Our departments share printers on each floor and need a new floor-standing black-and-white laser printer that also copies, scans and faxes.
We build office machines with our own press shop, moulding, machining, painting and assembly, and buy from casters, rubber and foam converters, electronics firms, optics makers and catalogue suppliers.

1. Volume: 12,000 a year.
2. At least 50 A4 pages a minute at 600 dots per inch. Ready within 60 s from cold.
3. Paper from A5 to A3, 60 to 160 g/m². Most work is A4.
4. At least 4,000 sheets on board (80 g/m², 0.105 mm thick). At least 800 of them must be in other sizes up to A3, with two such sizes loaded at once. Refilled from the front without tools, with a pull of 50 N at most.
5. Finished prints: room for 400 sheets, A4 or A3.
6. Originals up to 297 x 420 and 279 x 432 mm, laid flat on glass or fed from a stack. The glass is no higher than 1,150 mm. Whatever covers it stays where it is let go.
7. A touch screen of at least 180 mm diagonal, and full-size keys (19 mm pitch) that stow away.
8. Floor space with everything shut: 1,150 mm wide and 950 mm deep, output included.
9. No more than 120 kg without paper. It rolls on office floors and stays upright when tilted 10 degrees.
10. Runs from a 230 V, 10 A socket through a standard IEC C13 lead. Connects to network (RJ45), telephone (RJ11) and USB.
11. Offices at 10 to 35 °C. It must meet IEC 62368-1, and opening any door to the print engine must stop its drive, heater and laser.
12. Users clear paper jams without tools.

**Design reasoning**

**Where the height and the width go**

Paper storage sets the layout. 4,000 sheets make 420 mm of stack, and the glass may not pass 1,150 mm. I put two A3 cassettes under the engine, each with 52.8 mm of stack (502 sheets), and below them two A4 drawers side by side, each with 182.8 mm (1,740 sheets). That makes about 4,480 sheets, with the glass at 1,044 mm.

Cassettes alone would be simpler. At 113 mm pitch, three more fit in the 354 mm under the first two. Even with a sixth in the 106 mm left up to the height limit, they hold only about 3,010 sheets. One A4 stack instead of two would have to be 315 mm high to reach 4,000, 132 mm more than mine. Even with the 45 mm free under the higher of my two drawers, that takes 87 of the 106 mm left, and it leaves half the floor beside it empty.

The prints need a place too. A tray between engine and scanner takes 42 mm for 400 sheets and about 100 mm for a hand, which lifts the glass to about 1,186 mm. A bin at the front or back adds its 372 mm to a depth of about 830 mm and breaks the 950 mm limit. So the paper travels up the right side, crosses the engine to the left and drops into a sloping bin there.

A4 goes long edge first. At 262 mm/s and 50 pages a minute each sheet has 314 mm of path. Short edge first, that leaves 17 mm between sheets; long edge first it leaves 104 mm, time enough to stop and square each sheet. The path has to be 297 mm wide for A3 anyway.

**One speed for every roller**

The shortest sheet is 210 mm in the feed direction, so no two nips may be further apart. The longest run, from fuser to exit, is about 200 mm.

One 250 rpm motor drives the engine through toothed belts. Transport tyres are 20 mm across on 40-tooth pulleys, and the pickup and fuser rollers are 30 mm on 60 teeth, so all run at π x 20 x 250/60 = 262 mm/s. The 40 mm drum turns at half speed through a 20:40 gear pair and matches them. Clutches start the pickups and the registration roller separately.

The bridge, registration and exit roller pairs need no pinch springs. Their bearings hold an 8 mm shaft and an 8 mm rod 13.2 mm apart, where tyre and rod want 14. Less 0.2 mm of bearing play, the two bend apart by 0.6 mm at about 13 N/mm, which gives some 8 N.

The stack rises to a fixed pickup, because a pickup that followed a 182 mm stack down would lose its line to the next nip. A winch in each drawer lifts a plate on four wires. A full A4 plate is 90 N; on a radius of 9.3 mm that is 0.84 N m, against 2 N m from the worm motor. Pulling the drawer uncouples the winch and the plate sinks for loading. The A4 drawers have oil dampers for this. The second sheet is held back by a pad on a 40 degree ramp.

**Heat and light**

The heat roller is an aluminium tube, 30 mm outside with a 1 mm wall, around an 800 W lamp. It weighs about 108 g, so the 180 K from a 10 °C office to 190 °C take 108 x 0.9 x 180/800 = 22 s. A 5 mm wall would take about 95 s and miss the minute. A sprung roller with a silicone sponge sleeve presses on it. The end housings and bushes are glass-filled PPS for the heat.

The bought polygon motor turns at 31,000 rpm with six facets and two beams: 6,200 lines a second, or 0.042 mm a line, which is 600 dpi. The laser base is moulded and its fold mirror is glass. Over 25 K they differ by about 66e-6 x 306 x 25 = 0.5 mm between the mirror's seats, so soft silicone holds the mirror, not hard glue. Drum, developer and toner come as one bought cartridge, drawn out at the front.

**The user's side**

The platen opening is 312 x 490 mm. The feeder above it has its own image sensor and swings on two counterbalanced 15 N m hinges. The screen stands on a friction hinge on a shelf in front. Five rows of keys take 95 mm, so the keyboard slides out 96 mm from under it.

The front door opens to the cartridge and to a 115 x 68 mm hand hole into the exit run. A door on the right bares the upright path. Their interlock switches lie in series.

**Making and building it**

Two 1.5 mm galvanised plates, 425 mm apart, carry the engine's driven rollers. At 12,000 a year compound dies pay, and one die stroke sets the spacing of all bearing holes. Rails and guides have tabs that lie on slot edges in both plates, so the plates locate them before welding.

Covers are injection moulded in PC-ABS V0, mostly with 2.5 mm walls, with draft and cored screw bosses. The drawer boxes and the bin are ABS. Moulded gears, pulleys and bushes are acetal, except the fuser's. Shafts are sawn from ground stainless bar, with a milled flat where something drives or is driven. Slides, motors, clutches, belts, castors, hinges, optics, lamp and power supply are bought.

Assembly starts with base pan, rear plate, guides, front plate and top pan, welded together. Castors, laser unit, motor, rollers, slides and fuser follow, then belts and electronics. Scanner and feeder are built aside and set on top. Covers and bin go on next, then the jam door, and the drawers last.

**Against the brief**

- Speed and resolution: met by the sums above. Print quality and fixing at full speed are to be tested; the laser line's bow and skew, and the lamp's 800 W against the heat that 50 sheets a minute carry off, are not worked out and must be before release.
- Ready in 60 s: to be tested. The 22 s covers the roller alone.
- Paper sizes: met. The cassette guides close from A3 to A5. Weights of 60 to 160 g/m² are to be tested.
- Storage: met, about 4,480 sheets, 1,004 of them in two free sizes. The pull is estimated at 25 N and is to be tested.
- Output: the bin's upper end lies 85 mm under the exit nip, about 66 mm square to the slope, against 42 mm of stack. Met for room; how sheets settle is to be tested.
- Originals: both sizes fit the glass, at 1,044 mm. Fed from a stack, sheets 420 mm long overhang both feeder trays by more than 100 mm, so that is to be tested; if they sag or slip, both trays need pull-out extensions. The feeder's weight is estimated at 24 N m against the hinges' 30; holding is to be tested.
- Screen and keys: met, 203 mm and 19 mm pitch.
- Floor space: met, about 1,010 x 830 mm with the castors turned outward.
- Mass: estimated at 97 kg, to be weighed. With 27 kg of paper, four castors bear 31 kg each on average, of their 50. For uneven floors the trade counts on three castors of four: 124/3 = 41 kg each, or 49 kg if the printer weighed the full 120 kg. Should it rock on two, they bear about 62 kg each while it stands so, or 74 kg with a 120 kg printer. That is over their 50, so castors rated for it must replace them. Rolling is to be tested.
- Tilt: estimated to tip at 21 degrees with the castors turned inward; to be tested.
- Power and sockets: met, 1,030 W or 4.5 A.
- Safety: opening either engine door breaks one 24 V loop, through which the controller board must feed drive, heater relay and laser. This, IEC 62368-1 and running at 10 to 35 °C are to be tested.
- Jams: the upright run and the exit run can be reached without tools. The fuser nip has no release, so a sheet caught there must be pulled out, and the run over the right A4 drawer has no door of its own. Both stay open: the fuser's springs need a release lever, and that run a flap or a lift-out guide. The feeder's lid lifts off its magnets over the upper run; to reach the lower run, the welded guide between the two must become a lift-out one. Clearing jams is then to be tested.

I accept some weak spots. There is no two-sided printing and no hand-feed tray. Pickup tyres are changed with their shafts, which come out at the front once their clutches are off at the rear. The cassettes' lift plates drop undamped. With a drawer fully out, the fronts above still cover about 15 mm of the stack's rear edge. The feeder takes the lowest original first and has only one sliding guide.  Noise is not worked out.

design.py (build123d, millimetres) builds the pieces and their assembly, and ends with product, the parts list, where each made piece names the folder of its shop programs. Its other words: bodies: what moves as one, the first standing still; joins: how the copies of a body hold; joints: a tree, each at 0 in the pose drawn; stops: copies that meet at the end of a range; couples: gears, screws, belts and cables; rolls: how it runs on the floor; springs: their two ends; cables: drawn only; order: each copy with the way it comes from, and how far; show: about six seconds of the product at work; along: threaded on before the wire is fixed; carries: the load of its use; yearly: how many are made in a year; spec: the ratings, loads, sizes and flows of such a product. Part 1 of 5:

FILE: design.py
"""Floor-standing A3 laser multifunction printer. The datum is the body's front left corner on the floor."""
from collections import defaultdict
from math import acos, atan2, ceil, copysign, cos, degrees, dist, pi, radians, sin, sqrt, tan

from build123d import *


X, Y, Z = Vector(1, 0, 0), Vector(0, 1, 0), Vector(0, 0, 1)
LEFT, FRONT = Plane.XZ.location, Plane.YZ.location  # sketches on these run (x, z) and (y, z)

# Mouldings, sheet and screws
WALL, THICK_WALL, DRAFT, DEEP_DRAFT = 2.5, 3, 1, 0.6
SHEET, THIN_SHEET, GUIDE_SHEET, BASE_SHEET = 1.5, 1, 1.2, 2
BOSS, PILOT, DEEP_PILOT, CLEAR, WELL = 7, 2.8, 3, 4.5, 9  # for 3.5 mm tapping screws
M3_CLEAR, CLINCH_HOLE = 3.4, 4.2  # for M3 screws, and their clinch nuts and standoffs
FIT, TIGHT, PLAY, END_PLAY = 0.05, 0.08, 0.2, 0.6

# Body
WIDTH, BACK, SEAM, CORNER = 612, -611, 1, 25
BOTTOM, DECK_TOP, CASSETTE_PITCH, BODY_TOP = 70, 424, 113, 951
DOOR_BOTTOM = DECK_TOP + 2 * CASSETTE_PITCH + SEAM
SIDE_X, SIDE_DEPTH = (-545, -45), 12
COLUMN_X, COLUMN_W, COLUMN_SCREW_Y, LAMP_AT = -44, 68, 45, (42, 29)
COLUMNS = [(BOTTOM, DECK_TOP - SEAM), (DECK_TOP, DECK_TOP + CASSETTE_PITCH - SEAM), (DECK_TOP + CASSETTE_PITCH, DOOR_BOTTOM - SEAM - 1), (DOOR_BOTTOM, BODY_TOP)]
DECK_COVER_Z, LUGS = (62, 420), [(-371, -351, 42), (-285, -265, 44), (-175, -120, 53)]  # docking lugs: from, to, down to
LIFT_GRIP, SIDE_SEAM_X = ((-142, -48), (410, 441)), -78
PLINTH_X, PLINTH_Z, LEDGE_Z = -702, (64, 104), 642  # the castors swivel under the plinth
RIGHT_COLUMN_W, RIGHT_COVER_Z = 76, (BOTTOM, 311)
CASTOR_D, CASTOR_TRAIL, CASTOR_STEM = 62, 22, 10
CASTOR_X, CASTOR_Y = (-46, -676), (35, 577)
CASTORS = [(x, y) for x in CASTOR_X for y in CASTOR_Y]
FACEPLATE, THUMBSCREWS, PORTS = ((-597, -547), (662, 948)), [(-580, 674), (-580, 936)], [(-558, 742 + 33 * k) for k in range(5)]
SOCKET, USB_A, USB_B, RJ45, RJ11 = (17, 17, 12), (12.5, 5.1), (8.5, 7.8), (11.9, 6.9), (9.9, 6.9)  # body, and the plugs' openings

# Frame
FRAME_Y, FRAME_Z, BASE_X = (14, 598), (74, 950.5), (-694, -14)
REAR_PLATE, SPAN, LIP_X, SHELF_Z = -461, 425, -600, 662
FRONT_PLATE, MID = REAR_PLATE + SPAN, REAR_PLATE + SPAN / 2  # inner faces of the side plates, and their middle
FRAME_FACE, REAR_FACE, FRAME_TOP = FRONT_PLATE + SHEET, REAR_PLATE - SHEET, FRAME_Z[1] + SHEET
FLANGE_SCREW_X, BEAM_X, BEAM = (-520, -62), (-692, -20), (30, 24)
ENGINE_VENTS = (range(130, 271, 20), 8, (830, 905))  # the fan draws the fuser's heat through these: middles, width, height
DECK_COVER_SCREWS = [(x, z) for x in FLANGE_SCREW_X for z in (200, 330)]
ENGINE_COVER_SCREWS = [(x, z) for x in FLANGE_SCREW_X for z in (470, 900)]
RIGHT_COVER_SCREWS = [(x, z) for x in FLANGE_SCREW_X for z in (110, 270)]
RIGHT_COLUMN_SCREWS = [(572, z) for z in (200, 790, 920)]
REAR_COVER_SCREWS = [(y, z) for y in (28, WIDTH - 28) for z in (160, 600)] + [(WIDTH - 28, 900), (28, 900)]
PLINTH_SCREWS, KICK_SCREWS = [(-655, y) for y in (120, WIDTH - 120)], [(y, 92) for y in (150, 419)]

# Door and drawer fronts
FACE, FRONTS_BACK, GRIP_Y, FASCIA_Y, FRONTS_Y = 27, 0.5, (83, 123.5), 124, 562
FASCIA_BOTTOM, DECK_SPLIT, STRIP_Y, DOOR_TOP, SKIN = 111, 291, 538, 946, 2
SKIN_CORNER, SKIN_KNEE, SLIT = (198, 938), 670, (3, 47)
DOOR_AXIS, DOOR_MAGNETS, STRIP_SCREWS = (4.5, 566, 800), [(165, 914), (125, 690)], [(550, 460), (550, 615)]
MAGNET_D, MAGNET_H = 10, 3

# Jam door on the right, with the idlers of the upright path, and the hand hole to the exit run
JAM_X, JAM_Z, JAM_AXIS, JAM_GRIP = (-530.5, SIDE_X[1]), (RIGHT_COVER_Z[1] + SEAM, BODY_TOP), (-534.5, 602.5, 565), ((-112, -86), (760, 860))
JAM_MAGNETS, JAM_SWITCH_AT, JAM_RIBS, RIB_FACE = [(-62, z) for z in (370, 565, 800)], (585, 850), (66.6, 100, 135), 573.5
IDLER_D, IDLER_L, IDLER_PRESS, IDLER_AXLE, LEAF_W, LEAF_T, LEAF_H, LEAF_SCREW = 22, 100, 1.5, 130, 16, 0.6, 13, 16
HAND_HOLE = ((85, 200), (815, 883))

# Paper supply: A5 to A3 in the cassettes and A4 in the deck, 297 across the path
PAPER_X, PAPER_W, TUB_X = -295, 297, (-458, -4)
FENCE_FOOT, FENCE_SCREW, FENCE_EAR = 17, 9, (-19.5, -4.5)
CASSETTE = dict(half=220, depth=73, rows=(15, 52), holes=(-205, -159, 191), slides=100, fence=151, hang=175, winch=30)
DECK = dict(half=110, depth=203, rows=(15, 183), holes=(-76, -35, 85), slides=60, fence=149.5, hang=75, winch=0)
DRAWERS = [(CASSETTE, 309, 629), (CASSETTE, 309, 516), (DECK, 180, 370), (DECK, 419, 325)]  # kind, middle, rim
SLIDE_X, SLIDE_W, SLIDE_H, DRAWER_PULL = (-460, -3), 45, 12.7, 455  # the pull brings the whole stack out of the body
TUB_FOOT, TUB_SCREW_X, TUB_FEET_X, SLIDE_SCREW_X = 4.3, (-420, -40), (-355, -235), (MID - 140, MID + 140)
WINCH_H, WINCH_D, WINCH_FLANGE, WINCH_W, WINCH_Z, SHEAVE, SHEAVE_DROP = 12, 18, 4.8, 6, (-9.5, 341), 24, 1  # the shaft's ends are measured from the rear plate
DAMPER_D, DAMPER_Z, DAMPER_HUB, DAMPER_PEG = 22, (8.5, 19.5), (WINCH_W, 20), 19  # on each deck winch, measured from its front drum
SKIRT, HANGER_W, HANGER_H, STACK_RISE, TYRE_GIVE = 17.7, 10, 16.7, 3, 0.8  # the stack rises over the rim, and presses into the tyre
TRAY_GUIDE, TRAY_GUIDE_SCREW, SIDE_GUIDE_Y, SIDE_TRAVEL, END_GUIDE_Y, END_TRAVEL = (70, 40), 20, 127, 74.5, -203.7, (-11.5, 210)
PICKUPS = [(y + kind["half"] - 7, rim + STACK_RISE + 15) for kind, y, rim in DRAWERS]
RAMP, RAMP_START, RAMP_L, TRAY_PAD, PAD_PRESS = 40, 5.7, 41, (50, 9, 2), 0.6  # the separating pad lies on a ramp under each pickup tyre
STACK_SENSOR, OVERRUN, SNAP = (-17, 12), 0.6, 10  # from the pickup's axis; what its feeler gives; the square hole of snap-in parts

# Paper path and drive: (y, z) of each shaft
SHAFT, TYRE, BIG_TYRE, NIP, BLOCK_D, BUSH_D, FLANGE = 8, 20, 30, 13.2, 22, 12, 2.5
SHAFT_Z, FLAT_END, TYRE_Z = (-35.5, 432.5), -4, PAPER_X - REAR_PLATE  # measured from the rear plate
CLIP, FUSER_CLIP, CLIP_END = (15.3, 1.3), (28.2, 2.3), 2.9  # push-on clips: outside and height; how far they are pushed on
PAIRS = BRIDGE, REGISTER, EXIT = [(417, 388.5, 270), (505, 738, 90), (36, 810, 90)]  # and the pinch rod's side
UPRIGHT = LOWER, MIDDLE, UPPER = [(562, z) for z in (430, 590, 700)]
TRANSFER, DRUM, FUSER, MOTOR = (365, 738), (365, 768), (222, 733), (400, 690)
GUIDES = [(348.4, 378.8, 0, 0), (485, 378.8, 0, 0), (356.5, 386, -3.5, 1),
          (432, 746.5, 180, 1), (292, 746.5, 180, 1), (154, 768, 157, 1), (97, 800, 159, 0), (92, 790, 153, 1)]  # middle, heading, turned over
TURNS = [(537, 378, 0, 0), (574, 716, 90, 0)]  # entry, heading, turned over
GUIDE_L, GUIDE_TAB, GUIDE_LIP, TURN_R, TURN_ENTRY, TURN_TAB, EYE, EYE_V = 100, 30, 10, 26, 6, 10, 8, -25  # a sensor looks through the eye
TURN_EXITS = SHORT_EXIT, LONG_EXIT = (14, (2, 12)), (36, (2, 22))  # exit flat and its tabs: of a run's first turn, and of its second
HOOD_W, HOOD_TOP, HOOD_LEGS, STRIPPER, STRIPPER_L, STRIPPER_TAB = 64, 808, (55, 44), (211, 750.7, 157, 0), 30, (15, 27)
PROBE, PROBE_SCREW, PROBE_X, BRUSH_AT = (36, 14, 10), 12, (PAPER_X - 25, PAPER_X + 25, -70), (365, 714)
TEETH, BIG_TEETH, TRACK, TRACKS, HUB = 40, 60, 7.5, (-23.5, -32.5), -4.3  # 2GT pulleys with two tracks
BELT_W, BELT_T, PITCH_LINE, CAM_R, CAM_THROW = 6, 1.4, 0.25, 12, 6.5
PINION, DRUM_GEAR, GEAR_Z, DRUM_D, PIN, PIN_Z = 20, 40, (4, 12), 40, (2, 14), 10  # module 1
FUSER_SHAFT, HEAT_V, FUSER_END_H, FUSER_WALL, FUSER_BUSH, FUSER_SPRING = 16, 29, 12.5, 2.2, 21, (10, 1.6, 27.5)
BEARING, HEAT_PLAY, LAMP_TAIL, CAP_SCREWS = (15, 28, 7), 1.2, 8, [(-36, 45), (36, 45)]  # 6902; the hot roller grows 1.8 in length
FUSER_SCREWS, MOTOR_SCREW, CLUTCH_PEG = [(-16, -28), (16, -28)], 15.5, 19
CARTRIDGE_Y, CARTRIDGE_Z, CARTRIDGE_END, DRUM_END, WING, WING_Z = (-45, 95), (-14, 62), SPAN + 14, 345, 20, 4  # about the drum
LASER_X, LASER_Y, LASER_Z, POLYGON_Y, MIRROR_SEAT = (-459, -131), (110, 400), 915, 140, 153
LASER_SCREWS = [(x, y) for x in (-400, -170) for y in (LASER_Y[0] - 9, LASER_Y[1] + 9)]
LASER_PEGS, LENS, LENS_Y, DIODE, DIODE_AT = [(PAPER_X, y) for x, y in LASER_SCREWS[:2]], (100, 18), 190, (30, 14), (PAPER_X - 75, 165, -12)

# Electrical units: place, size and screw pitch
BOARD_AT, BOARD, BOARD_HOLES, STANDOFF = (150, 520), (176, 100, 1.6), [(u, v) for u in (-83, 83) for v in (-45, 45)] + [(0, -17)], 8
SUPPLY_AT, SUPPLY = (-545, 400), (98, 160, 38)
RELAY_AT, RELAY = (-545, 250), (44, 32, 26)
BIAS_AT, BIAS, CONTACTS = (400, 870), (50, 70, 22), [(342, 791), (410, 778)]  # the cartridge's contacts: charge roller, developer
LIFT_MOTOR = (40, 60, 32)
FORMATTER_AT, FORMATTER = (-545, 130), (85, 100, 30)
SWITCH_AT, SWITCH, SWITCH_SLOT, SENSOR_Y, SENSOR = (100, 914), (12, 28, 16), (4, 8), 109, (18, 310, 10.5)
EAR = 8  # from a unit's end to its screw
FAN_AT, FAN, FAN_PITCH, INLET_AT, INLET, INLET_PITCH = (306, 850), 92, 82.5, (306, 160), (28, 48), 40
EARTH_AT, CABLE_HOLE = (-575, 540), 14
MOTOR_HOLE, HIGH_HOLE, FRONT_HOLE, FEEDER_HOLE = (300, 690), (290, 890), (130, 914), (75, 1095)  # cable ways in the side plates
MAINS_HOLE, THERMISTOR_HOLE, CAP_HOLE = (208, 795), (236, 795), (222, 795)  # under the fuser's hood
SCANNER_HOLE, PANEL_HOLE, HINGE_HOLE, LASER_HOLE, SCREEN_HOLE = (-570, 306), (-85, 430), (-584, 260), (-430, 200), (24, 450)
PLUGS = {"supply": (-44, 42), "door": (-32, 42), "main motor": (-16, 42), "feeder motor": (2, 42), "stepper": (20, 42), "polygon": (38, 42),
         **{f"clutch {k + 1}": (-46 + 11 * k, -42) for k in range(5)}, "fan": (9, -42), "relay": (20, -42), "lamp": (31, -42), "thermistor": (42, -42),
         "feeder clutch": (53, -42), "laser": (50, -14), "bias": (50, 0), "formatter": (50, 14), **{f"lift {k + 1}": (73, 28 - 14 * k) for k in range(4)},
         **{f"{name} sensor": (-79, 28 - 14 * k) for k, name in enumerate(("page", "exit", "original", "home"))}}  # pin 1 of each connector on the board

# Exit housing and bin
EXIT_X, EXIT_Z, EXIT_DEPTH, EXIT_R, MOUTH = (-530, -54), (490, 730, 952), 45, 34, ((-467, -123), 875)
EXIT_POSTS, POST_H, EXIT_SLOT = [(x, z) for z in (520, 690, 780, 915) for x in (-492, -96)], 28, (810, 828)
BIN_X, BIN_HALF, BIN_TIP, BIN_TIP_HALF, BIN_BASE, BIN_SEAT = PAPER_X, 152, -372, 144, 435, 600
BIN_SLOPE = [(-380, 437), (-196, 617), (-40, 742)]
BIN_RIBS, RIB_H, STOP_Y, STOP, STOP_NOTCH, STOP_TAB = (-122, -84, 0, 84, 122), 1.5, (-200, -360), (184, 96, 3), (50, 52), (45, 60, 18)
SUPPORT_X, SUPPORT_Z, SUPPORT_BACK = (-480, -118), 520, -46
SUPPORT_SCREWS, BIN_SCREWS = [(x, z) for x in (-420, -170) for z in (540, 585)], [(BIN_X + u, -85) for u in (-103, 103)]
STRIP_W, STRIP_T, STRIP_TOP, STRIP_LAP = 32, 0.4, 890, 12
UPPER_STRIP, LOWER_STRIP = ((60, 8), 30, (-25, 150), 112), ((40, 10), 38, (-57, 60), 150)

# Scanner and control shelf
SCANNER_Z, SCANNER_SPLIT = (FRAME_TOP, 1047), -143
PLATEN, GLASS_LAP, GLASS_T = ((-543, -231), (60, 550)), 7, 4
GLASS_POSTS = [(x, y) for x in (-551, -223) for y in (57, 553)]
STEPPER_PILOT, STEPPER_SCREWS = 22, [(u, v) for u in (-15.5, 15.5) for v in (-15.5, 15.5)]  # NEMA 17
SCAN_X, SCAN_Y, SCAN_BOSS, ROD_X, ROD_Z, CARRIAGE_Y = -387, (30, 565), 9, 120, 26, (70, 120)
SCANNER_SCREWS = [(x, y) for x in (-520, -185) for y in (75, 500)]
BRACKET_SCREWS = [(SCAN_X + u, y) for u in (-70, 70) for y in (SCAN_Y[0] + 15, SCAN_Y[1] - 15)]
DECK_SCREWS, HOME_U = [(-575, 30), (-575, 582), (-170, 40), (-170, 582)], 60
FRONT_COVER_SCREWS, PANEL_SCREWS = [(-55, 285), (-85, 345), (-55, 540)], [(-85, 300), (-85, 570)]
PANEL_X, PANEL_Y, PANEL_Z, PANEL_DIP = (-102, 88), (268, 552), (995, 1009, 1048), (381, 1030)
PANEL_JOINTS, POCKET, USB_AT = [(x, y) for x in (12, 70) for y in (278, 542)], ((-76, 18), (302, 370)), (39, 1021)
KEYS_X, KEYS_Y, KEYS_Z, KEY_PITCH, KEYS_STROKE, KEYS_LUG = (45, 192), (283, 537), (1001, 1012), 19, 96, (50, 58)
KEYS_LIP, KEYS_MAGNET = 5, (440, 1008.6)
SCREEN, SCREEN_SPLIT, SCREEN_FOOT, SCREEN_TILT, DISPLAY = (196, 154, 18), 12, (69, 450, 1049), 20, (162, 122)
SCREEN_SCREWS = [(u, v) for u in (-90, 90) for v in (9, 145)]

# Document feeder
FEEDER_X, FEEDER_Y, FEEDER_Z, THROAT, OUTPUT_TOP = (BACK, -122), 583, (1064.5, 1174, 1198), 300, 1097
FEEDER_SEAMS, LID_X, LID_Y, LATCH = (-549, -151), (-588, -124), 240, ((-406, -306), (184, 204, 226))
TRAY_END, TRAY_WELL, TRAY_FLOOR, ORIGINAL_GUIDE = 515, ((-545, -175), 478), (1154, 1186), (-428, 385)
GUIDE_TRAVEL, FEEDER_PLATE, FEEDER_MOTOR, FEEDER_PAPER_X = (-79, 73), -563, (120, 1115), -325
ENTRY, FEEDER_PAIRS, PAD_W = (205, 1140), [(52, 1115, 180), (270, 1116, 270)], 12
PLATEN_ROLLER, FEEDER_WINDOW, LID_RIB_Y, LID_RIB_Z = (SENSOR_Y, FEEDER_Z[0] + SENSOR[2] + TYRE / 2), ((-500, -165), (73, 187)), (86, 184), 1152
FEEDER_GUIDES, FEEDER_TURNS = [(128, 1149, 180, 1), (185, 1088, 14, 0)], [(43, 1121.5, 90, 1), (37, 1108.5, 270, 0)]
FEEDER_AXIS, FEEDER_HINGES_Y, HINGE_FOOT = (-598, 1055), (130, 480), ((10, 26), 12)
FEEDER_BODY_SCREWS = [(FEEDER_PLATE - 10 + k * (SPAN + SHEET), y) for k in (0, 1) for y in (55, 170)]
TRAY_SCREWS, LID_MAGNETS = [(x, y) for x in (-572, -145) for y in (255, 288)], [(x, 112) for x, y in FEEDER_BODY_SCREWS[::2]]
OUTPUT_SCREWS, PAD_SCREWS = [(-575, 330), (-575, 562), (-155, 566)], [(x, y) for x in (-500, -200) for y in (22, 540)]

# Bought hinges: barrel radius, leaf thickness, length, reach, and the screws' distance from the axis in each leaf
DOOR_HINGE, FEEDER_HINGE, SCREEN_HINGE = (4.5, 2, 260, 26, 18, 18), (8, 3, 90, 48, 13, 20), (4, 3, 100, 28, 18, 20)
FEEDER_OPEN, TAPPED_LEAF = 60, 3
FEEDER_HINGE_TAIL = (FEEDER_HINGE[0] + (FEEDER_HINGE[0] - FEEDER_HINGE[1]) * cos(radians(FEEDER_OPEN))) / sin(radians(FEEDER_OPEN))  # lands on the deck


# ---------------------------------------------------------------- sketches and features

def outline(*corners):
    """A face through corners (u, v) or (u, v, radius)."""
    turn = sum(a[0] * b[1] - a[1] * b[0] for a, b in zip(corners, corners[1:] + corners[:1]))
    face = Face(Wire.make_polygon([c[:2] for c in corners[::1 if turn > 0 else -1]]))
    for u, v, r in (c for c in corners if len(c) > 2 and c[2]):
        face = face.fillet_2d(r, [face.vertices().sort_by_distance((u, v, 0))[0]])
    return face


def rect(u, v, r=0):
    """r: one radius, or four, anticlockwise from the lower left."""
    radii = r if isinstance(r, tuple) else (r,) * 4
    return outline(*((u[i], v[j], k) for (i, j), k in zip(((0, 0), (1, 0), (1, 1), (0, 1)), radii)))


def about(size, middle=0):
    return middle - size / 2, middle + size / 2


def grown(span, by):
    return span[0] - by, span[1] + by


def disc(d, at=(0, 0)):
    return Pos(*at) * Face(Wire.make_circle(d / 2))


def obround(d, length):
    r = d / 2
    return Face(Wire([Edge.make_line((0, -r), (length, -r)), Edge.make_three_point_arc((length, -r), (length + r, 0), (length, r)),
                      Edge.make_line((length, r), (0, r)), Edge.make_three_point_arc((0, r), (-r, 0), (0, -r))]))


def flatted(d):
    """A shaft's section at its driving flat."""
    return (disc(d) - rect((d / 2 - 1, d), about(d))).face()


def prism(face, z):
    return Solid.extrude(face, (0, 0, z[1] - z[0])).moved(Pos(0, 0, z[0]))


def block(u, v, z):
    return prism(rect(u, v), z)


def across(x, *corners):
    """A side profile in (y, z), extruded over x."""
    return FRONT * prism(outline(*corners), x)


def drafted(face, z, inset=0, edge=0, draft=DRAFT):
    """Narrows from z[0] to z[1], where its edge is rounded. With inset: the room inside a wall of that thickness."""
    if inset:
        face = Face(face.outer_wire().offset_2d(-inset, kind=Kind.INTERSECTION))
    solid = Solid.extrude_taper(face, (0, 0, abs(z[1] - z[0]) - inset), draft)
    if edge > inset:
        solid = solid.fillet(edge - inset, solid.edges().group_by(Axis.Z)[-1])
    return Pos(0, 0, z[0]) * (solid if z[1] > z[0] else solid.mirror(Plane.XY))


def cone(d, at, z, draft=DEEP_DRAFT):
    """d across at z[0], widening toward z[1]."""
    h = abs(z[1] - z[0])
    return Solid.make_cone(d / 2, d / 2 + h * tan(radians(draft)), h, Plane((*at, z[0]), z_dir=(0, 0, z[1] - z[0])))


def wells(points, seat, mouth, wall, d=WELL):
    """Recesses for screw heads, or with wall their outsides."""
    way = copysign(1, mouth - seat)
    return [cone(d + 2 * wall, at, (seat - way * wall, mouth + way)) for at in points]


def shell(form, wall=WALL):
    add(form(0))
    cut(form(wall))


def cut(*solids):
    add(list(solids), mode=Mode.SUBTRACT)


def holes(points, z, d=CLEAR, on=Location()):
    cut(*(on * prism(disc(d, at), z) for at in points))


def bosses(points, root, end, d=BOSS, hole=PILOT):
    add([cone(d, at, (end, root)) for at in points])
    cut(*(cone(hole, at, (end, root), -DEEP_DRAFT) for at in points))


def magnet_boss(at, root, steel=FRAME_FACE):
    """Reaches the steel on which its magnet holds."""
    add(cone(MAGNET_D + 3, at, (steel, root)))
    cut(cone(MAGNET_D - 1, at, (steel, root), -DEEP_DRAFT))
    holes([at], (steel, steel + copysign(MAGNET_H, root - steel)), MAGNET_D + 0.1)


def folds(width, steps, t):
    """Flats and bends in turn, from the y axis toward +x: the solids, and where they end. A bend is (angle, inside radius)."""
    at, solids, end = Location(), [], Face(Wire.make_polygon([(0, 0, 0), (0, width, 0), (0, width, t), (0, 0, t)]))
    for step in steps:
        if isinstance(step, tuple):
            angle, r = step
            centre = t + r if angle > 0 else -r
            solids.append(at * Solid.revolve(end, abs(angle), Axis((0, 0, centre), (0, -angle, 0))))
            at = at * Pos(0, 0, centre) * Rot(0, -angle, 0) * Pos(0, 0, -centre)
        else:
            solids.append(at * Solid.make_box(step, width, t))
            at = at * Pos(step, 0, 0)
    return solids, at


def flange(a, b, steps, t):
    """Folded on from the edge a to b of an anticlockwise outline."""
    add([Plane((*a, 0), x_dir=(b[1] - a[1], a[0] - b[0], 0), z_dir=Z).location * s for s in folds(dist(a, b), steps, t)[0]])

def pan(u, v, t, *flanges):
    """A sheet of outer size u x v. A flange is (side, height), then its span and a return lip if it has them; below 0 it folds down."""
    inset = {side: 3 * t * any(f[0] == side for f in flanges) for side in "WESN"}
    u, v = (u[0] + inset["W"], u[1] - inset["E"]), (v[0] + inset["S"], v[1] - inset["N"])
    add(block(u, v, (0, t)))
    for side, height, span, lip in ((*f, None, None)[:4] for f in flanges):
        p, q = span or (v if side in "WE" else u)
        ends = {"W": ((u[0], q), (u[0], p)), "E": ((u[1], p), (u[1], q)), "S": ((p, v[0]), (q, v[0])), "N": ((q, v[1]), (p, v[1]))}
        bend = (copysign(90, height), t)
        flange(*ends[side], (t, bend, abs(height) - 4 * t, bend, lip - 2 * t) if lip else (t, bend, abs(height) - 2 * t), t)


def pierce(t, *faces):
    cut(*(prism(face, (0, t)) for face in faces))


def polar(r, angle, at=(0, 0)):
    return at[0] + r * cos(angle), at[1] + r * sin(angle)


def shifted(points, by):
    return [(u + by[0], v + by[1]) for u, v in points]


def slope(line, y):
    (y0, z0), (y1, z1) = next(pair for pair in zip(line, line[1:]) if y <= pair[1][0])
    return z0 + (z1 - z0) * (y - y0) / (y1 - y0)


def below(line, drop=0, x=(-700, 0)):
    """All that lies under a line in (y, z)."""
    return across(x, *((y, z - drop) for y, z in line), (line[-1][0], 0), (line[0][0], 0))


def ears(size, at=(0, 0)):
    return [(at[0], at[1] + s * (size[1] / 2 + EAR)) for s in (-1, 1)]


def levels(kind, y, rim):
    """A drawer's rail, the underside of its floor, and its winch."""
    floor = rim - kind["depth"]
    return floor - TUB_FOOT - SLIDE_H, floor, floor + WALL + WINCH_H


def slide_ys(kind, y, rim=0):
    return grown((y, y), kind["slides"])


def sheave_ys(kind, y=0):
    return grown((y, y), kind["hang"] - SHEAVE / 2)


def ramp(pickup):
    """Where the steel under a separating pad begins, and its heading."""
    below_tyre = polar(BIG_TYRE / 2 - PAD_PRESS + TRAY_PAD[2], radians(RAMP - 90), pickup)
    return *polar(-RAMP_START, radians(RAMP), below_tyre), RAMP, 0


def seat(y, z, heading, over):
    return Pos(y, z) * Rot(0, 0, heading) * Rot(180 * over, 0, 0)


def tab_slot(guide, along):
    """The tab's paper side lies on one edge, which sets the guide's place."""
    return seat(*guide) * rect(grown(along, PLAY), (-GUIDE_SHEET - 2 * PLAY, 0))


def hinge_holes(hinge, moving):
    """(distance from the axis, distance along it)"""
    return [(hinge[4 + moving], s * hinge[2] * (0.38 if moving else 0.2)) for s in (-1, 1)]


def foot_holes(play):
    """For the feet of the feeder's hinges, which take its weight as a couple between scanner deck and top pan."""
    return [Pos(FEEDER_AXIS[0], y) * rect(grown(HINGE_FOOT[0], play), about(HINGE_FOOT[1] + 2 * play)) for y in FEEDER_HINGES_Y]


# ---------------------------------------------------------------- frame

WINCHES = [(y + kind["winch"], levels(kind, y, rim)[2]) for kind, y, rim in DRAWERS]
RAMPS, HOOD = [ramp(PICKUPS[k]) for k in (0, 1, 3)], (FUSER[0], HOOD_TOP, 180, 1)
CARTRIDGE_RAIL_Y, RAIL_TAB = grown([DRUM[0] + y for y in CARTRIDGE_Y], WING + 0.4 + SHEET), (6, 18)
JAM_HINGE_SCREWS = [[(JAM_AXIS[0] + u, JAM_AXIS[2] + v) for u, v in hinge_holes(DOOR_HINGE, leaf)] for leaf in (0, 1)]


def path_openings(pairs, singles, guides, turns, motor):
    """What a side plate needs for rollers, guides and motor."""
    slot = about(GUIDE_SHEET + 2 * PLAY, TURN_ENTRY + TURN_R + GUIDE_SHEET / 2)
    return [*(Pos(y, z) * Rot(0, 0, side) * obround(BLOCK_D, NIP) for y, z, side in pairs), *(disc(BLOCK_D, at) for at in singles),
            *(tab_slot(g, about(GUIDE_TAB)) for g in guides),
            *(seat(*g) * Pos(0, TURN_R) * rect(slot, grown(tab, PLAY)) for g, (_, tab) in zip(turns, TURN_EXITS)),
            *(disc(d, (y + u, z)) for y, z in motor for d, u in ((12.2, 0), (M3_CLEAR, -MOTOR_SCREW), (M3_CLEAR, MOTOR_SCREW)))]


def rail_slots():
    """Each rail's tabs lie on the lower edges of these, which set its height."""
    spans = [(about(GUIDE_TAB, v), levels(*d)[0]) for d in DRAWERS for v in slide_ys(*d)]
    spans += [(sorted(y + s * v for v in RAIL_TAB), DRUM[1] + WING_Z) for y, s in zip(CARTRIDGE_RAIL_Y, (1, -1))]
    return [rect(grown(span, 0.1), (top - SHEET, top + 1)) for span, top in spans]


def engine_openings(motor):
    return [*path_openings(PAIRS, UPRIGHT, GUIDES + [HOOD], TURNS, motor), *(disc(BUSH_D, at) for at in (*PICKUPS, TRANSFER)), *rail_slots(),
            *(tab_slot(g, about(TURN_TAB, RAMP_L / 2)) for g in RAMPS), tab_slot(STRIPPER, STRIPPER_TAB),
            Pos(*FUSER) * Rot(0, 0, 90) * obround(BIG_TYRE + 2, HEAT_V), *(disc(CLEAR, at) for at in shifted(FUSER_SCREWS, FUSER))]


def drawer_opening(kind, y, rim):
    rail, floor, _ = levels(kind, y, rim)
    return [rect(about(2 * kind["half"] + 4, y), (floor - TUB_FOOT - 1, rim + 4), 2), *(rect(about(SLIDE_W + 3, v), (rail, floor)) for v in slide_ys(kind, y)),
            *(rect(about(SHEAVE + 4, v), (rim, rim + SHEAVE / 2 + 1), 2) for v in sheave_ys(kind, y))]


def cover_holes(x, face):
    """In a side plate's flanges, for the left and right covers."""
    on = (Pos(face, 0, 0) * FRONT).inverse() * LEFT
    holes([p for p in DECK_COVER_SCREWS + ENGINE_COVER_SCREWS if p[0] == x], (-20, 0), on=on)
    holes([p for p in RIGHT_COVER_SCREWS if p[0] == x], (-WIDTH, 20 - WIDTH), PILOT, on)
    return on


def column_screws(height):
    return [(COLUMN_SCREW_Y, height * k) for k in (0.25, 0.75)]


def make_base_pan():
    with BuildPart() as p:
        pan(BASE_X, FRAME_Y, BASE_SHEET, *((s, -12, (-600, -110)) for s in "SN"), *((s, -12, (90, 522)) for s in "WE"))
        holes(CASTORS, (0, BASE_SHEET), CASTOR_STEM + 1)
        holes(PLINTH_SCREWS + ears(SUPPLY, SUPPLY_AT) + ears(RELAY, RELAY_AT) + ears(FORMATTER, FORMATTER_AT), (0, BASE_SHEET), PILOT)
        holes([EARTH_AT], (0, BASE_SHEET), 4)
    return p.part


def make_castor_beam():
    with BuildPart() as p:
        pan(BEAM_X, about(BEAM[0]), BASE_SHEET, ("S", BEAM[1]), ("N", BEAM[1]))
        holes([(x, 0) for x in CASTOR_X], (0, BASE_SHEET), CASTOR_STEM + 1)
    return p.part


def beam_notches():
    cut(*(block(about(BEAM[0] + FIT, y), (0, FRAME_Z[0] + BEAM[1]), (LIP_X, SHEET)) for y in CASTOR_Y))


def make_front_plate():
    with BuildPart() as p:
        pan(FRAME_Y, FRAME_Z, SHEET, ("W", -45), ("E", -45), ("S", -25, (70, 542)), ("N", -25, (70, 542)))
        pierce(SHEET, *engine_openings([]), *(face for d in DRAWERS for face in drawer_opening(*d)), rect(*HAND_HOLE, 12))
        pierce(SHEET, *(Pos(*at) * Rot(0, 0, 225) * rect((0, 27), about(SHAFT + 1)) for at in PICKUPS), rect(about(SHAFT + 1, DRUM[0]), (TRANSFER[1], DRUM[1])))
        pierce(SHEET, *(Pos(*DRUM) * f for f in (disc(DRUM_D + 4), rect(grown(CARTRIDGE_Y, 2), grown(CARTRIDGE_Z, 2), 2),
                                                 rect(grown(CARTRIDGE_Y, WING + 2), (WING_Z, WING_Z + 5), 1))))
        holes([(BRUSH_AT[0] + s * PROBE_SCREW, BRUSH_AT[1]) for s in (-1, 1)], (0, SHEET))
        holes([at for z0, z1 in COLUMNS for at in shifted(column_screws(z1 - z0), (0, z0))] + RIGHT_COLUMN_SCREWS + KICK_SCREWS, (0, SHEET))
        holes(ears(SWITCH, SWITCH_AT) + shifted(CAP_SCREWS, FUSER), (0, SHEET), PILOT)
        beam_notches()
        holes([FRONT_HOLE, CAP_HOLE], (0, SHEET), CABLE_HOLE)
        cover_holes(FLANGE_SCREW_X[1], FRONT_PLATE)
    return p.part


def make_rear_plate():
    with BuildPart() as p:
        pan(FRAME_Y, FRAME_Z, SHEET, *((s, LIP_X - REAR_PLATE, None, 24) for s in "WE"), ("S", -25, (70, 542)), ("N", -25, (70, 542)))
        pierce(SHEET, *engine_openings([MOTOR]), *(rect(about(SNAP, y), about(SNAP, z)) for y, z in CONTACTS + shifted(PICKUPS, STACK_SENSOR)))
        holes([DRUM, *WINCHES], (0, SHEET), BUSH_D)
        holes([MOTOR_HOLE, HIGH_HOLE, MAINS_HOLE, THERMISTOR_HOLE], (0, SHEET), CABLE_HOLE)
        pierce(SHEET, *(rect(about(ENGINE_VENTS[1], y), ENGINE_VENTS[2], 3) for y in ENGINE_VENTS[0]))
        beam_notches()
        holes([(y - CLUTCH_PEG, z) for y, z in (*PICKUPS, REGISTER[:2])], (0, SHEET), 4)
        holes(shifted([(u, -v) for u, v in BOARD_HOLES], BOARD_AT) + cam_pivots(REAR_PLATE), (0, SHEET), CLINCH_HOLE)
        holes([(y + v, z) for (y, z), size in [(BIAS_AT, BIAS)] + [(at, LIFT_MOTOR) for at in WINCHES] for u, v in ears(size)], (0, SHEET), PILOT)
        holes(ears(SWITCH, JAM_SWITCH_AT), (0, SHEET), PILOT)
        holes(REAR_COVER_SCREWS, (LIP_X - REAR_FACE, LIP_X - REAR_FACE + SHEET), PILOT)
        on = cover_holes(FLANGE_SCREW_X[0], REAR_FACE)
        holes(THUMBSCREWS, (-20, 0), 5.4, on)
        holes(JAM_HINGE_SCREWS[1], (-WIDTH, 20 - WIDTH), PILOT, on)
        cut(*(on * prism(rect(about(SOCKET[0] + 4, x), about(SOCKET[1] + 4, z), 2), (-20, 0)) for x, z in PORTS))
    return p.part


def make_shelf():
    with BuildPart() as p:
        pan(about(SPAN), (30, 470), THIN_SHEET, ("W", -20), ("E", -20), ("S", -12), ("N", -12))
    return p.part


def make_top_pan():
    with BuildPart() as p:
        add(prism(rect((LIP_X + 2, FRAME_FACE), FRAME_Y, (8, 8, 8, 30)), (0, SHEET)))
        holes(LASER_SCREWS + SCANNER_SCREWS, (0, SHEET))
        holes(FRONT_COVER_SCREWS, (0, SHEET), PILOT)
        holes([SCANNER_HOLE, PANEL_HOLE], (0, SHEET), CABLE_HOLE)
        holes([SCANNER_SPRUE], (0, SHEET), 10)
        pierce(SHEET, *foot_holes(PLAY), disc(4.1, LASER_PEGS[0]), Pos(*LASER_PEGS[1]) * Rot(0, 0, 90) * Pos(-1, 0) * obround(4.1, 2))
    return p.part


def tabs(span, t, reach=SHEET):
    """Pass through both side plates."""
    add(block(about(SPAN + 2 * reach), span, (0, t)))


def make_rail():
    """Carries a wing of the cartridge."""
    with BuildPart() as p:
        pan(about(SPAN), (0, 21.5), SHEET, ("S", 14))
        tabs(RAIL_TAB, SHEET)
    return p.part


def make_slide_rail():
    with BuildPart() as p:
        pan(about(SPAN), about(SLIDE_W + 5), SHEET, ("S", -10), ("N", -10))
        tabs(about(GUIDE_TAB), SHEET)
        holes([(x - MID, 0) for x in SLIDE_SCREW_X], (0, SHEET), PILOT)
    return p.part


def make_paper_guide():
    with BuildPart() as p:
        add(block(about(SPAN), about(GUIDE_L), (0, GUIDE_SHEET)))
        tabs(about(GUIDE_TAB), GUIDE_SHEET, 3)
        flange((5 - SPAN / 2, -GUIDE_L / 2), (SPAN / 2 - 5, -GUIDE_L / 2), ((-RAMP, GUIDE_SHEET), GUIDE_LIP), GUIDE_SHEET)
        holes([(s * (MID - PAPER_X), EYE_V) for s in (-1, 1)], (0, GUIDE_SHEET), EYE)
    return p.part


def make_feed_guide():
    """Carries a separating pad, and turns the sheet up."""
    with BuildPart() as p:
        add(block(about(SPAN), (0, RAMP_L), (0, GUIDE_SHEET)))
        tabs(about(TURN_TAB, RAMP_L / 2), GUIDE_SHEET, 3)
        flange((SPAN / 2, RAMP_L), (-SPAN / 2, RAMP_L), ((90 - RAMP, TURN_R), 8), GUIDE_SHEET)
    return p.part


def make_fuser_hood():
    """Keeps hands off the hot roller and its mains leads, and its heat off the cartridge."""
    with BuildPart() as p:
        pan(about(SPAN), about(HOOD_W), GUIDE_SHEET, ("S", -HOOD_LEGS[0]), ("N", -HOOD_LEGS[1]))
        tabs(about(GUIDE_TAB), GUIDE_SHEET)
        holes([(MID - x + s * PROBE_SCREW, 0) for x in PROBE_X for s in (-1, 1)], (0, GUIDE_SHEET))
    return p.part


STRIPPER_BEVEL, STRIPPER_EDGE = 20, 0.2


def stripper_blank():
    with BuildPart() as p:
        add(block(about(SPAN), (0, STRIPPER_L), (0, GUIDE_SHEET)))
        tabs(STRIPPER_TAB, GUIDE_SHEET)
        flange((SPAN / 2 - 5, STRIPPER_L), (5 - SPAN / 2, STRIPPER_L), ((60, GUIDE_SHEET), 8), GUIDE_SHEET)
    return p.part


def make_stripper():
    """Its edge stands 0.7 off the heat roller, and peels the sheet from it."""
    with BuildPart() as p:
        add(stripper_blank())
        cut(across(about(SPAN), (0, STRIPPER_EDGE), ((GUIDE_SHEET - STRIPPER_EDGE) / tan(radians(STRIPPER_BEVEL)), GUIDE_SHEET), (0, GUIDE_SHEET)))
    return p.part


def turn_guide(flat, tab):
    """Lies on its exit flat, which carries the tabs."""
    add(block(about(SPAN), (0, flat), (0, GUIDE_SHEET)))
    tabs(tab, GUIDE_SHEET, 3)
    flange((-SPAN / 2, 0), (SPAN / 2, 0), ((90, TURN_R), TURN_ENTRY), GUIDE_SHEET)


def make_turn_guide():
    with BuildPart() as p:
        turn_guide(*SHORT_EXIT)
    return p.part


def make_long_turn_guide():
    """Holds the sheet's edge until it is in the registration nip, or on the image sensor."""
    with BuildPart() as p:
        turn_guide(*LONG_EXIT)
    return p.part


def make_faceplate():
    with BuildPart() as p:
        add(prism(rect(*FACEPLATE, 3), (0, SHEET)))
        holes(THUMBSCREWS, (0, SHEET))
        pierce(SHEET, *(rect(about(SOCKET[0], x), about(SOCKET[1], z)) for x, z in PORTS))
    return p.part


# ---------------------------------------------------------------- covers

def deck_cover_form(w):
    z0, z1 = DECK_COVER_Z
    lugs = [c for a, b, low in LUGS for c in ((a, z0), (a, low), (b, low), (b, z0))]
    return drafted(outline((SIDE_X[0], z0), *lugs, (SIDE_X[1], z0), (SIDE_X[1], z1), (SIDE_X[0], z1)), (-SIDE_DEPTH, 0), w)


def make_deck_cover():
    with BuildPart() as p:
        shell(deck_cover_form)
        bosses(DECK_COVER_SCREWS, -WALL, -FRAME_Y[0])
    return p.part


CENTRE_POST = (BIN_X, 690)  # backs the exit housing


def engine_cover_form(w):
    panel = drafted(rect(SIDE_X, (DECK_COVER_Z[1] + SEAM, BODY_TOP)), (-SIDE_DEPTH, 0), w)
    posts = wells(EXIT_POSTS + [CENTRE_POST], POST_H - WALL, -WALL, WALL - w)
    seam = block(about(1.2, SIDE_SEAM_X), (LIFT_GRIP[1][1] - 1, EXIT_Z[0] + 20), (-0.6, 1))
    return panel.fuse(*posts).cut(drafted(rect(*LIFT_GRIP, 4), (1, -8), -w), *[seam] * (not w))


def make_engine_cover():
    with BuildPart() as p:
        shell(engine_cover_form)
        bosses(ENGINE_COVER_SCREWS, -WALL, -FRAME_Y[0])
        holes(EXIT_POSTS, (POST_H - WALL, POST_H))
        add([drafted(rect(about(2, BIN_X + 36 * k), z), (0, 8)) for k in range(-4, 5) for z in ((780, EXIT_SLOT[0] - 2), (EXIT_SLOT[1] + 2, 868))])
        cut(prism(rect(about(PAPER_W + 23, PAPER_X), EXIT_SLOT, 4), (-WALL, 0)))  # the prints come through here
    return p.part


def right_cover_form(w):
    rim = -FRAME_Y[1]
    return drafted(rect(SIDE_X, RIGHT_COVER_Z), (rim, -WIDTH), w).cut(*wells(RIGHT_COVER_SCREWS, rim - WALL, -WIDTH, w))

def make_right_cover():
    with BuildPart() as p:
        shell(right_cover_form)
        holes(RIGHT_COVER_SCREWS, (-WIDTH, -FRAME_Y[1]))
    return p.part


JAM_RIM, IDLER_Y = -FRAME_Y[1] - 0.5, UPPER[0] + (TYRE + IDLER_D) / 2 - IDLER_PRESS
LEAF_SCREWS = [(PAPER_X, z + s * LEAF_SCREW) for y, z in UPRIGHT for s in (-1, 1)]
JAM_LEAF = -JAM_AXIS[1] - DOOR_HINGE[0]


def jam_door_form(w):
    door = drafted(rect(JAM_X, JAM_Z), (JAM_RIM, -WIDTH), w)
    return door.cut(drafted(rect(*JAM_GRIP, 6), (-WIDTH - 1, 16 - WIDTH), -w), *wells(JAM_HINGE_SCREWS[0], JAM_LEAF - WALL, -WIDTH, w))


def make_jam_door():
    """Its upright ribs are the outer wall of the paper path; the cross ribs carry the idlers' force to hinge and magnets."""
    ceiling = WALL - WIDTH
    rib = lambda x, z, y: drafted(rect(x, z), (ceiling, -y), draft=DEEP_DRAFT)
    with BuildPart() as p:
        shell(jam_door_form)
        add([rib(about(2.2, PAPER_X + s * u), (350, 712), RIB_FACE) for u in JAM_RIBS for s in (-1, 1)])
        add([rib(x, about(2.2, z + s * 30), y) for _, z in UPRIGHT for s in (-1, 1) for x, y in (((-505, -47), 599), ((-455, -85), 582))])
        add(rib(about(12, REAR_PLATE + SWITCH[2]), about(2.4, JAM_SWITCH_AT[1]), JAM_SWITCH_AT[0] - 2))  # works the interlock
        cut(drafted(rect(about(10, JAM_X[0]), about(DOOR_HINGE[2] + 4, JAM_AXIS[2])), (JAM_RIM, ceiling + 0.5)))
        holes(JAM_HINGE_SCREWS[0], (JAM_LEAF - WALL, JAM_LEAF), M3_CLEAR)
        bosses(LEAF_SCREWS, ceiling, -IDLER_Y - LEAF_H)
        for at in JAM_MAGNETS:
            magnet_boss(at, ceiling, -FRAME_Y[1])
    return p.part


def make_idler_spring():
    """Drawn free; its arms give 1.5 mm as the door shuts, and press with 8 N."""
    bend = 4 * LEAF_T
    x, v = IDLER_L / 2 + 0.5 - bend, LEAF_W / 2
    with BuildPart() as p:
        add([block(about(2 * x), about(LEAF_W), (0, LEAF_T)), block(about(20), about(2 * LEAF_SCREW + 12), (0, LEAF_T))])
        for s in (-1, 1):
            flange((s * x, -s * v), (s * x, s * v), ((90, bend), LEAF_H + 6.5 - bend - LEAF_T), LEAF_T)
        holes([(0, s * LEAF_SCREW) for s in (-1, 1)], (0, LEAF_T))
        holes([(0, LEAF_H)], about(IDLER_AXLE), SHAFT + PLAY, FRONT)
    return p.part


def make_idler():
    return tube(IDLER_D, SHAFT + PLAY, about(IDLER_L))


def make_idler_axle():  # lies between two ribs of the door
    return tube(SHAFT, 0, about(IDLER_AXLE))


def rear_cover_form(w):
    tub = drafted(rect((0, WIDTH), (PLINTH_Z[1] + SEAM, BODY_TOP)), (SIDE_X[0] - SEAM, BACK), w)
    back_edges = tub.edges().group_by(Axis.Z)[0].filter_by(Axis.Y)
    return tub.fillet(16 - w, back_edges).cut(*wells(REAR_COVER_SCREWS, LIP_X - THICK_WALL, BACK, w))


FAN_SCREWS = [(FAN_AT[0] + s * FAN_PITCH / 2, FAN_AT[1] + s * FAN_PITCH / 2) for s in (-1, 1)]
INLET_SCREWS = [(INLET_AT[0] + s * INLET_PITCH / 2, INLET_AT[1]) for s in (-1, 1)]
FAN_X = BACK + THICK_WALL + 9


def make_rear_cover():
    with BuildPart() as p:
        shell(rear_cover_form, THICK_WALL)
        cut(drafted(rect((-20, FRAME_Y[0] + 4), (LEDGE_Z, BODY_TOP + 20)), (SIDE_X[0], BACK - 1)))  # bares the formatter's faceplate
        cut(*(drafted(rect(grown(FRAME_Y, 3), about(24, z)), (SIDE_X[0], LIP_X - 4)) for z in (PLINTH_Z[1], BODY_TOP)))  # clears the frame
        wall = (BACK, BACK + THICK_WALL)
        holes(REAR_COVER_SCREWS, (BACK, LIP_X))
        cut(*(block(about(64, y), about(4, z + 8 * k), wall) for y, z in (FAN_AT, (130, 200), (482, 200)) for k in range(-4, 5)))  # vents
        cut(block(about(INLET[0], INLET_AT[0]), about(INLET[1], INLET_AT[1]), wall))
        bosses(FAN_SCREWS + INLET_SCREWS, wall[1], FAN_X)
        holes(INLET_SCREWS, wall, PILOT - 0.2)
    return p.part


def plinth_form(w):
    plan = rect((PLINTH_X, SIDE_X[0] - SEAM), (0, WIDTH), (12, 0, 0, 12))
    return drafted(plan, PLINTH_Z, w).cut(*wells(PLINTH_SCREWS, FRAME_Z[0] + WALL, PLINTH_Z[1], w))


def make_plinth():
    with BuildPart() as p:
        shell(plinth_form)
        cut(drafted(rect((LIP_X - 4, -500), grown(FRAME_Y, 3)), (PLINTH_Z[0], PLINTH_Z[1] + 1)))
        holes(PLINTH_SCREWS, (FRAME_Z[0], PLINTH_Z[1]))
    return p.part


def column_form(height, w, width=COLUMN_W):
    bar = drafted(rect((0, width), (0, height)), (COLUMN_X, 0), w, draft=DEEP_DRAFT)
    return bar.fillet(CORNER - w, [bar.edges().group_by(Axis.Z)[-1].sort_by(Axis.X)[0]])


def column(height, screws, width=COLUMN_W):
    shell(lambda w: column_form(height, w, width))
    cut(drafted(rect((SIDE_DEPTH, width + 9), (-9, height + 9)), (COLUMN_X, -SIDE_DEPTH)))
    bosses(screws, -WALL, FRAME_FACE, hole=DEEP_PILOT)


DECK_COLUMN_H, CASSETTE_COLUMN_H, _, ENGINE_COLUMN_H = (z1 - z0 for z0, z1 in COLUMNS)


def make_deck_column():
    with BuildPart() as p:
        column(DECK_COLUMN_H, column_screws(DECK_COLUMN_H))
    return p.part


def make_cassette_column():
    with BuildPart() as p:
        column(CASSETTE_COLUMN_H, column_screws(CASSETTE_COLUMN_H))
    return p.part


def make_engine_column():
    with BuildPart() as p:
        column(ENGINE_COLUMN_H, column_screws(ENGINE_COLUMN_H))
        holes([LAMP_AT], (-WALL, 0), 5.1)
    return p.part


DOOR_HINGE_SCREWS = [[(DOOR_AXIS[1] - u, DOOR_AXIS[2] + v) for u, v in hinge_holes(DOOR_HINGE, moving)] for moving in (0, 1)]


def make_right_column():  # drawn from its top right corner
    turned = lambda points: [(WIDTH - y, BODY_TOP - z) for y, z in points]
    with BuildPart() as p:
        column(BODY_TOP - BOTTOM, turned(RIGHT_COLUMN_SCREWS), RIGHT_COLUMN_W)
        holes(turned(STRIP_SCREWS), (-WALL, 0))
        holes(turned(DOOR_HINGE_SCREWS[0]), (-WALL, 0), M3_CLEAR)
    return p.part


def kick_strip_form(w):
    return drafted(rect((COLUMN_W + SEAM, WIDTH - RIGHT_COLUMN_W - SEAM), (BOTTOM, FASCIA_BOTTOM - 7)), (-SIDE_DEPTH, 0), w)


def make_kick_strip():
    with BuildPart() as p:
        shell(kick_strip_form)
        bosses(KICK_SCREWS, -WALL, FRAME_FACE, hole=DEEP_PILOT)
    return p.part


# ---------------------------------------------------------------- door and drawers

CASSETTE_FRONT_Z = (DECK_TOP + SEAM, DECK_TOP + CASSETTE_PITCH - SEAM / 2)
DECK_FRONT_Z = (FASCIA_BOTTOM, DECK_TOP - SEAM / 2)
CASSETTE_FRONT = ((FASCIA_Y, STRIP_Y - SEAM), CASSETTE_FRONT_Z)
LEFT_FRONT, RIGHT_FRONT = ((FASCIA_Y, DECK_SPLIT - SEAM / 2), DECK_FRONT_Z), ((DECK_SPLIT + SEAM / 2, FRONTS_Y), DECK_FRONT_Z)
STRIP_FRONT = ((STRIP_Y, FRONTS_Y), (DECK_TOP + SEAM, DOOR_BOTTOM - SEAM))
FASCIA_COLUMNS, DRAWER_MAGNETS = [(1, 2), (1, 2), (1, 2), (0, 2)], [(300, 525 + CASSETTE_PITCH), (300, 525), (190, 400), (350, 400)]


def front_screws(drawer, columns):
    """(y, z, x of the tub's drafted front wall)"""
    kind, y, rim = drawer
    return [(y + kind["holes"][k], rim - row, TUB_X[1] - row * tan(radians(DEEP_DRAFT))) for k in columns for row in kind["rows"]]


def front_bosses(drawer, columns):
    for y, z, x in front_screws(drawer, columns):
        bosses([(y, z)], FACE - WALL, x + 0.03)


DECK_FINGERS = (262, 385)


def finger_notch(y, back, z):
    """In a side wall: the fingers hook behind the front."""
    cut(FRONT.inverse() * LEFT * prism(outline((back, z[0]), (17, z[0] + 3, 4), (17, z[1] - 3, 4), (back, z[1])), (5 - y, -5 - y)))


def fascia_form(front, w):
    return drafted(rect(*front), (FRONTS_BACK, FACE), w, edge=1)


def fascia(front, k, slit):
    shell(lambda w: fascia_form(front, w))
    front_bosses(DRAWERS[k], FASCIA_COLUMNS[k])
    magnet_boss(DRAWER_MAGNETS[k], FACE - WALL)
    cut(prism(rect(about(SLIT[0], slit[0]), about(SLIT[1], slit[1]), 1), (FACE - WALL, FACE)))


def make_cassette_fascia():
    with BuildPart() as p:
        fascia(CASSETTE_FRONT, 1, (490, 465))
    return p.part


def make_left_fascia():
    with BuildPart() as p:
        fascia(LEFT_FRONT, 2, (237, 152))
    return p.part


def make_right_fascia():
    with BuildPart() as p:
        fascia(RIGHT_FRONT, 3, (490, 152))
        finger_notch(FRONTS_Y, FRONTS_BACK, DECK_FINGERS)
    return p.part


def make_front_strip():
    with BuildPart() as p:
        shell(lambda w: fascia_form(STRIP_FRONT, w))
        bosses(STRIP_SCREWS, FACE - WALL, 0)
    return p.part


def grip_form(z, w):
    return drafted(rect(GRIP_Y, z, (3, 0, 0, 3)), (-WALL, FACE), w, edge=1)


def grip_edge(z, back, fingers, deep=-WALL):
    """The flat edge beside the column, and the recess for the fingers under the grip."""
    add(drafted(rect(about(2, GRIP_Y[0] + 17), grown(fingers, 4)), (FACE - SKIN, deep), draft=DEEP_DRAFT))
    add(block((COLUMN_W + SEAM, GRIP_Y[0] + 2), z, (back, back + WALL)))
    finger_notch(GRIP_Y[0], back, fingers)


def make_cassette_grip():
    with BuildPart() as p:
        shell(lambda w: grip_form(CASSETTE_FRONT_Z, w))
        grip_edge(CASSETTE_FRONT_Z, -WALL, grown(CASSETTE_FRONT_Z, -10))
        front_bosses(DRAWERS[1], (0,))
    return p.part


def make_deck_grip():
    with BuildPart() as p:
        shell(lambda w: grip_form(DECK_FRONT_Z, w))
        grip_edge(DECK_FRONT_Z, -WALL, DECK_FINGERS)
        front_bosses(DRAWERS[2], (0,))
    return p.part


def door_form(w):
    return drafted(rect((GRIP_Y[0], FRONTS_Y), (DOOR_BOTTOM, DOOR_TOP), (3, 0, 0, 8)), (FRONTS_BACK, FACE - SKIN), w, edge=1)


SKIN_PEGS = [(230, 700), (520, 890)]


def make_door():
    ceiling, (r, t, length, *_) = FACE - SKIN - WALL, DOOR_HINGE
    with BuildPart() as p:
        shell(door_form)
        grip_edge((DOOR_BOTTOM, DOOR_TOP), FRONTS_BACK, (670, 838), -8)
        cut(drafted(rect((FRONTS_Y - 5, FRONTS_Y + 5), about(length + 4, DOOR_AXIS[2])), (FRONTS_BACK, 2 * r + 2)))
        bosses(DOOR_HINGE_SCREWS[1], ceiling, 2 * r)
        for at in DOOR_MAGNETS:
            magnet_boss(at, ceiling)
        add(drafted(rect(about(12, SWITCH_AT[0]), about(2.6, SWITCH_AT[1])), (ceiling, FRAME_FACE + SWITCH[2] - 6), draft=DEEP_DRAFT))  # works the interlock
        bosses([(DRUM[0] + 25, DRUM[1] + 40)], ceiling, REAR_PLATE + CARTRIDGE_END + 16.5, hole=3.6)  # keeps the cartridge home
        holes(SKIN_PEGS, (ceiling, FACE), 5.4)
    return p.part


def make_door_skin():
    right, bottom = FRONTS_Y - 0.5, DOOR_BOTTOM + 0.5
    with BuildPart() as p:
        add(prism(outline((FASCIA_Y, bottom), (right, bottom), (right, SKIN_CORNER[1]), (*SKIN_CORNER, 12), (FASCIA_Y, SKIN_KNEE)), (0, SKIN)))
        add([prism(disc(4, at), (-WALL, 0)) for at in SKIN_PEGS])
    return p.part


TUB_SPRUE = (sum(TUB_X) / 2, 0)


def tub_feet(kind, columns):
    return [(x, y) for x in columns for y in slide_ys(kind, 0)]


def tub_form(kind, w):
    box = drafted(rect(TUB_X, about(2 * kind["half"]), 6), (0, -kind["depth"]), w, edge=3.5, draft=DEEP_DRAFT)
    return box.fuse(*wells(tub_feet(kind, TUB_SCREW_X + TUB_FEET_X) + [TUB_SPRUE], WALL - kind["depth"] - TUB_FOOT, WALL - kind["depth"], WALL - w))


def tub_holes(kind):
    return [FRONT * prism(disc(CLEAR, (y, -row)), (TUB_X[1] - 8, TUB_X[1] + 2)) for y in kind["holes"] for row in kind["rows"]]


def winch_notch(kind):
    """Passes the winch's shaft, and clears the tips of its motor's screws."""
    return drafted(rect(about(13, TUB_X[0] + 1), about(LIFT_MOTOR[1] + 2 * EAR + 12, kind["winch"])), (-kind["depth"] - 1, WALL - kind["depth"] + WINCH_H + 9), draft=3)


def fence_screws(kind):
    return [(PAPER_X + s * (kind["fence"] - FENCE_SCREW), 0) for s in (-1, 1)]
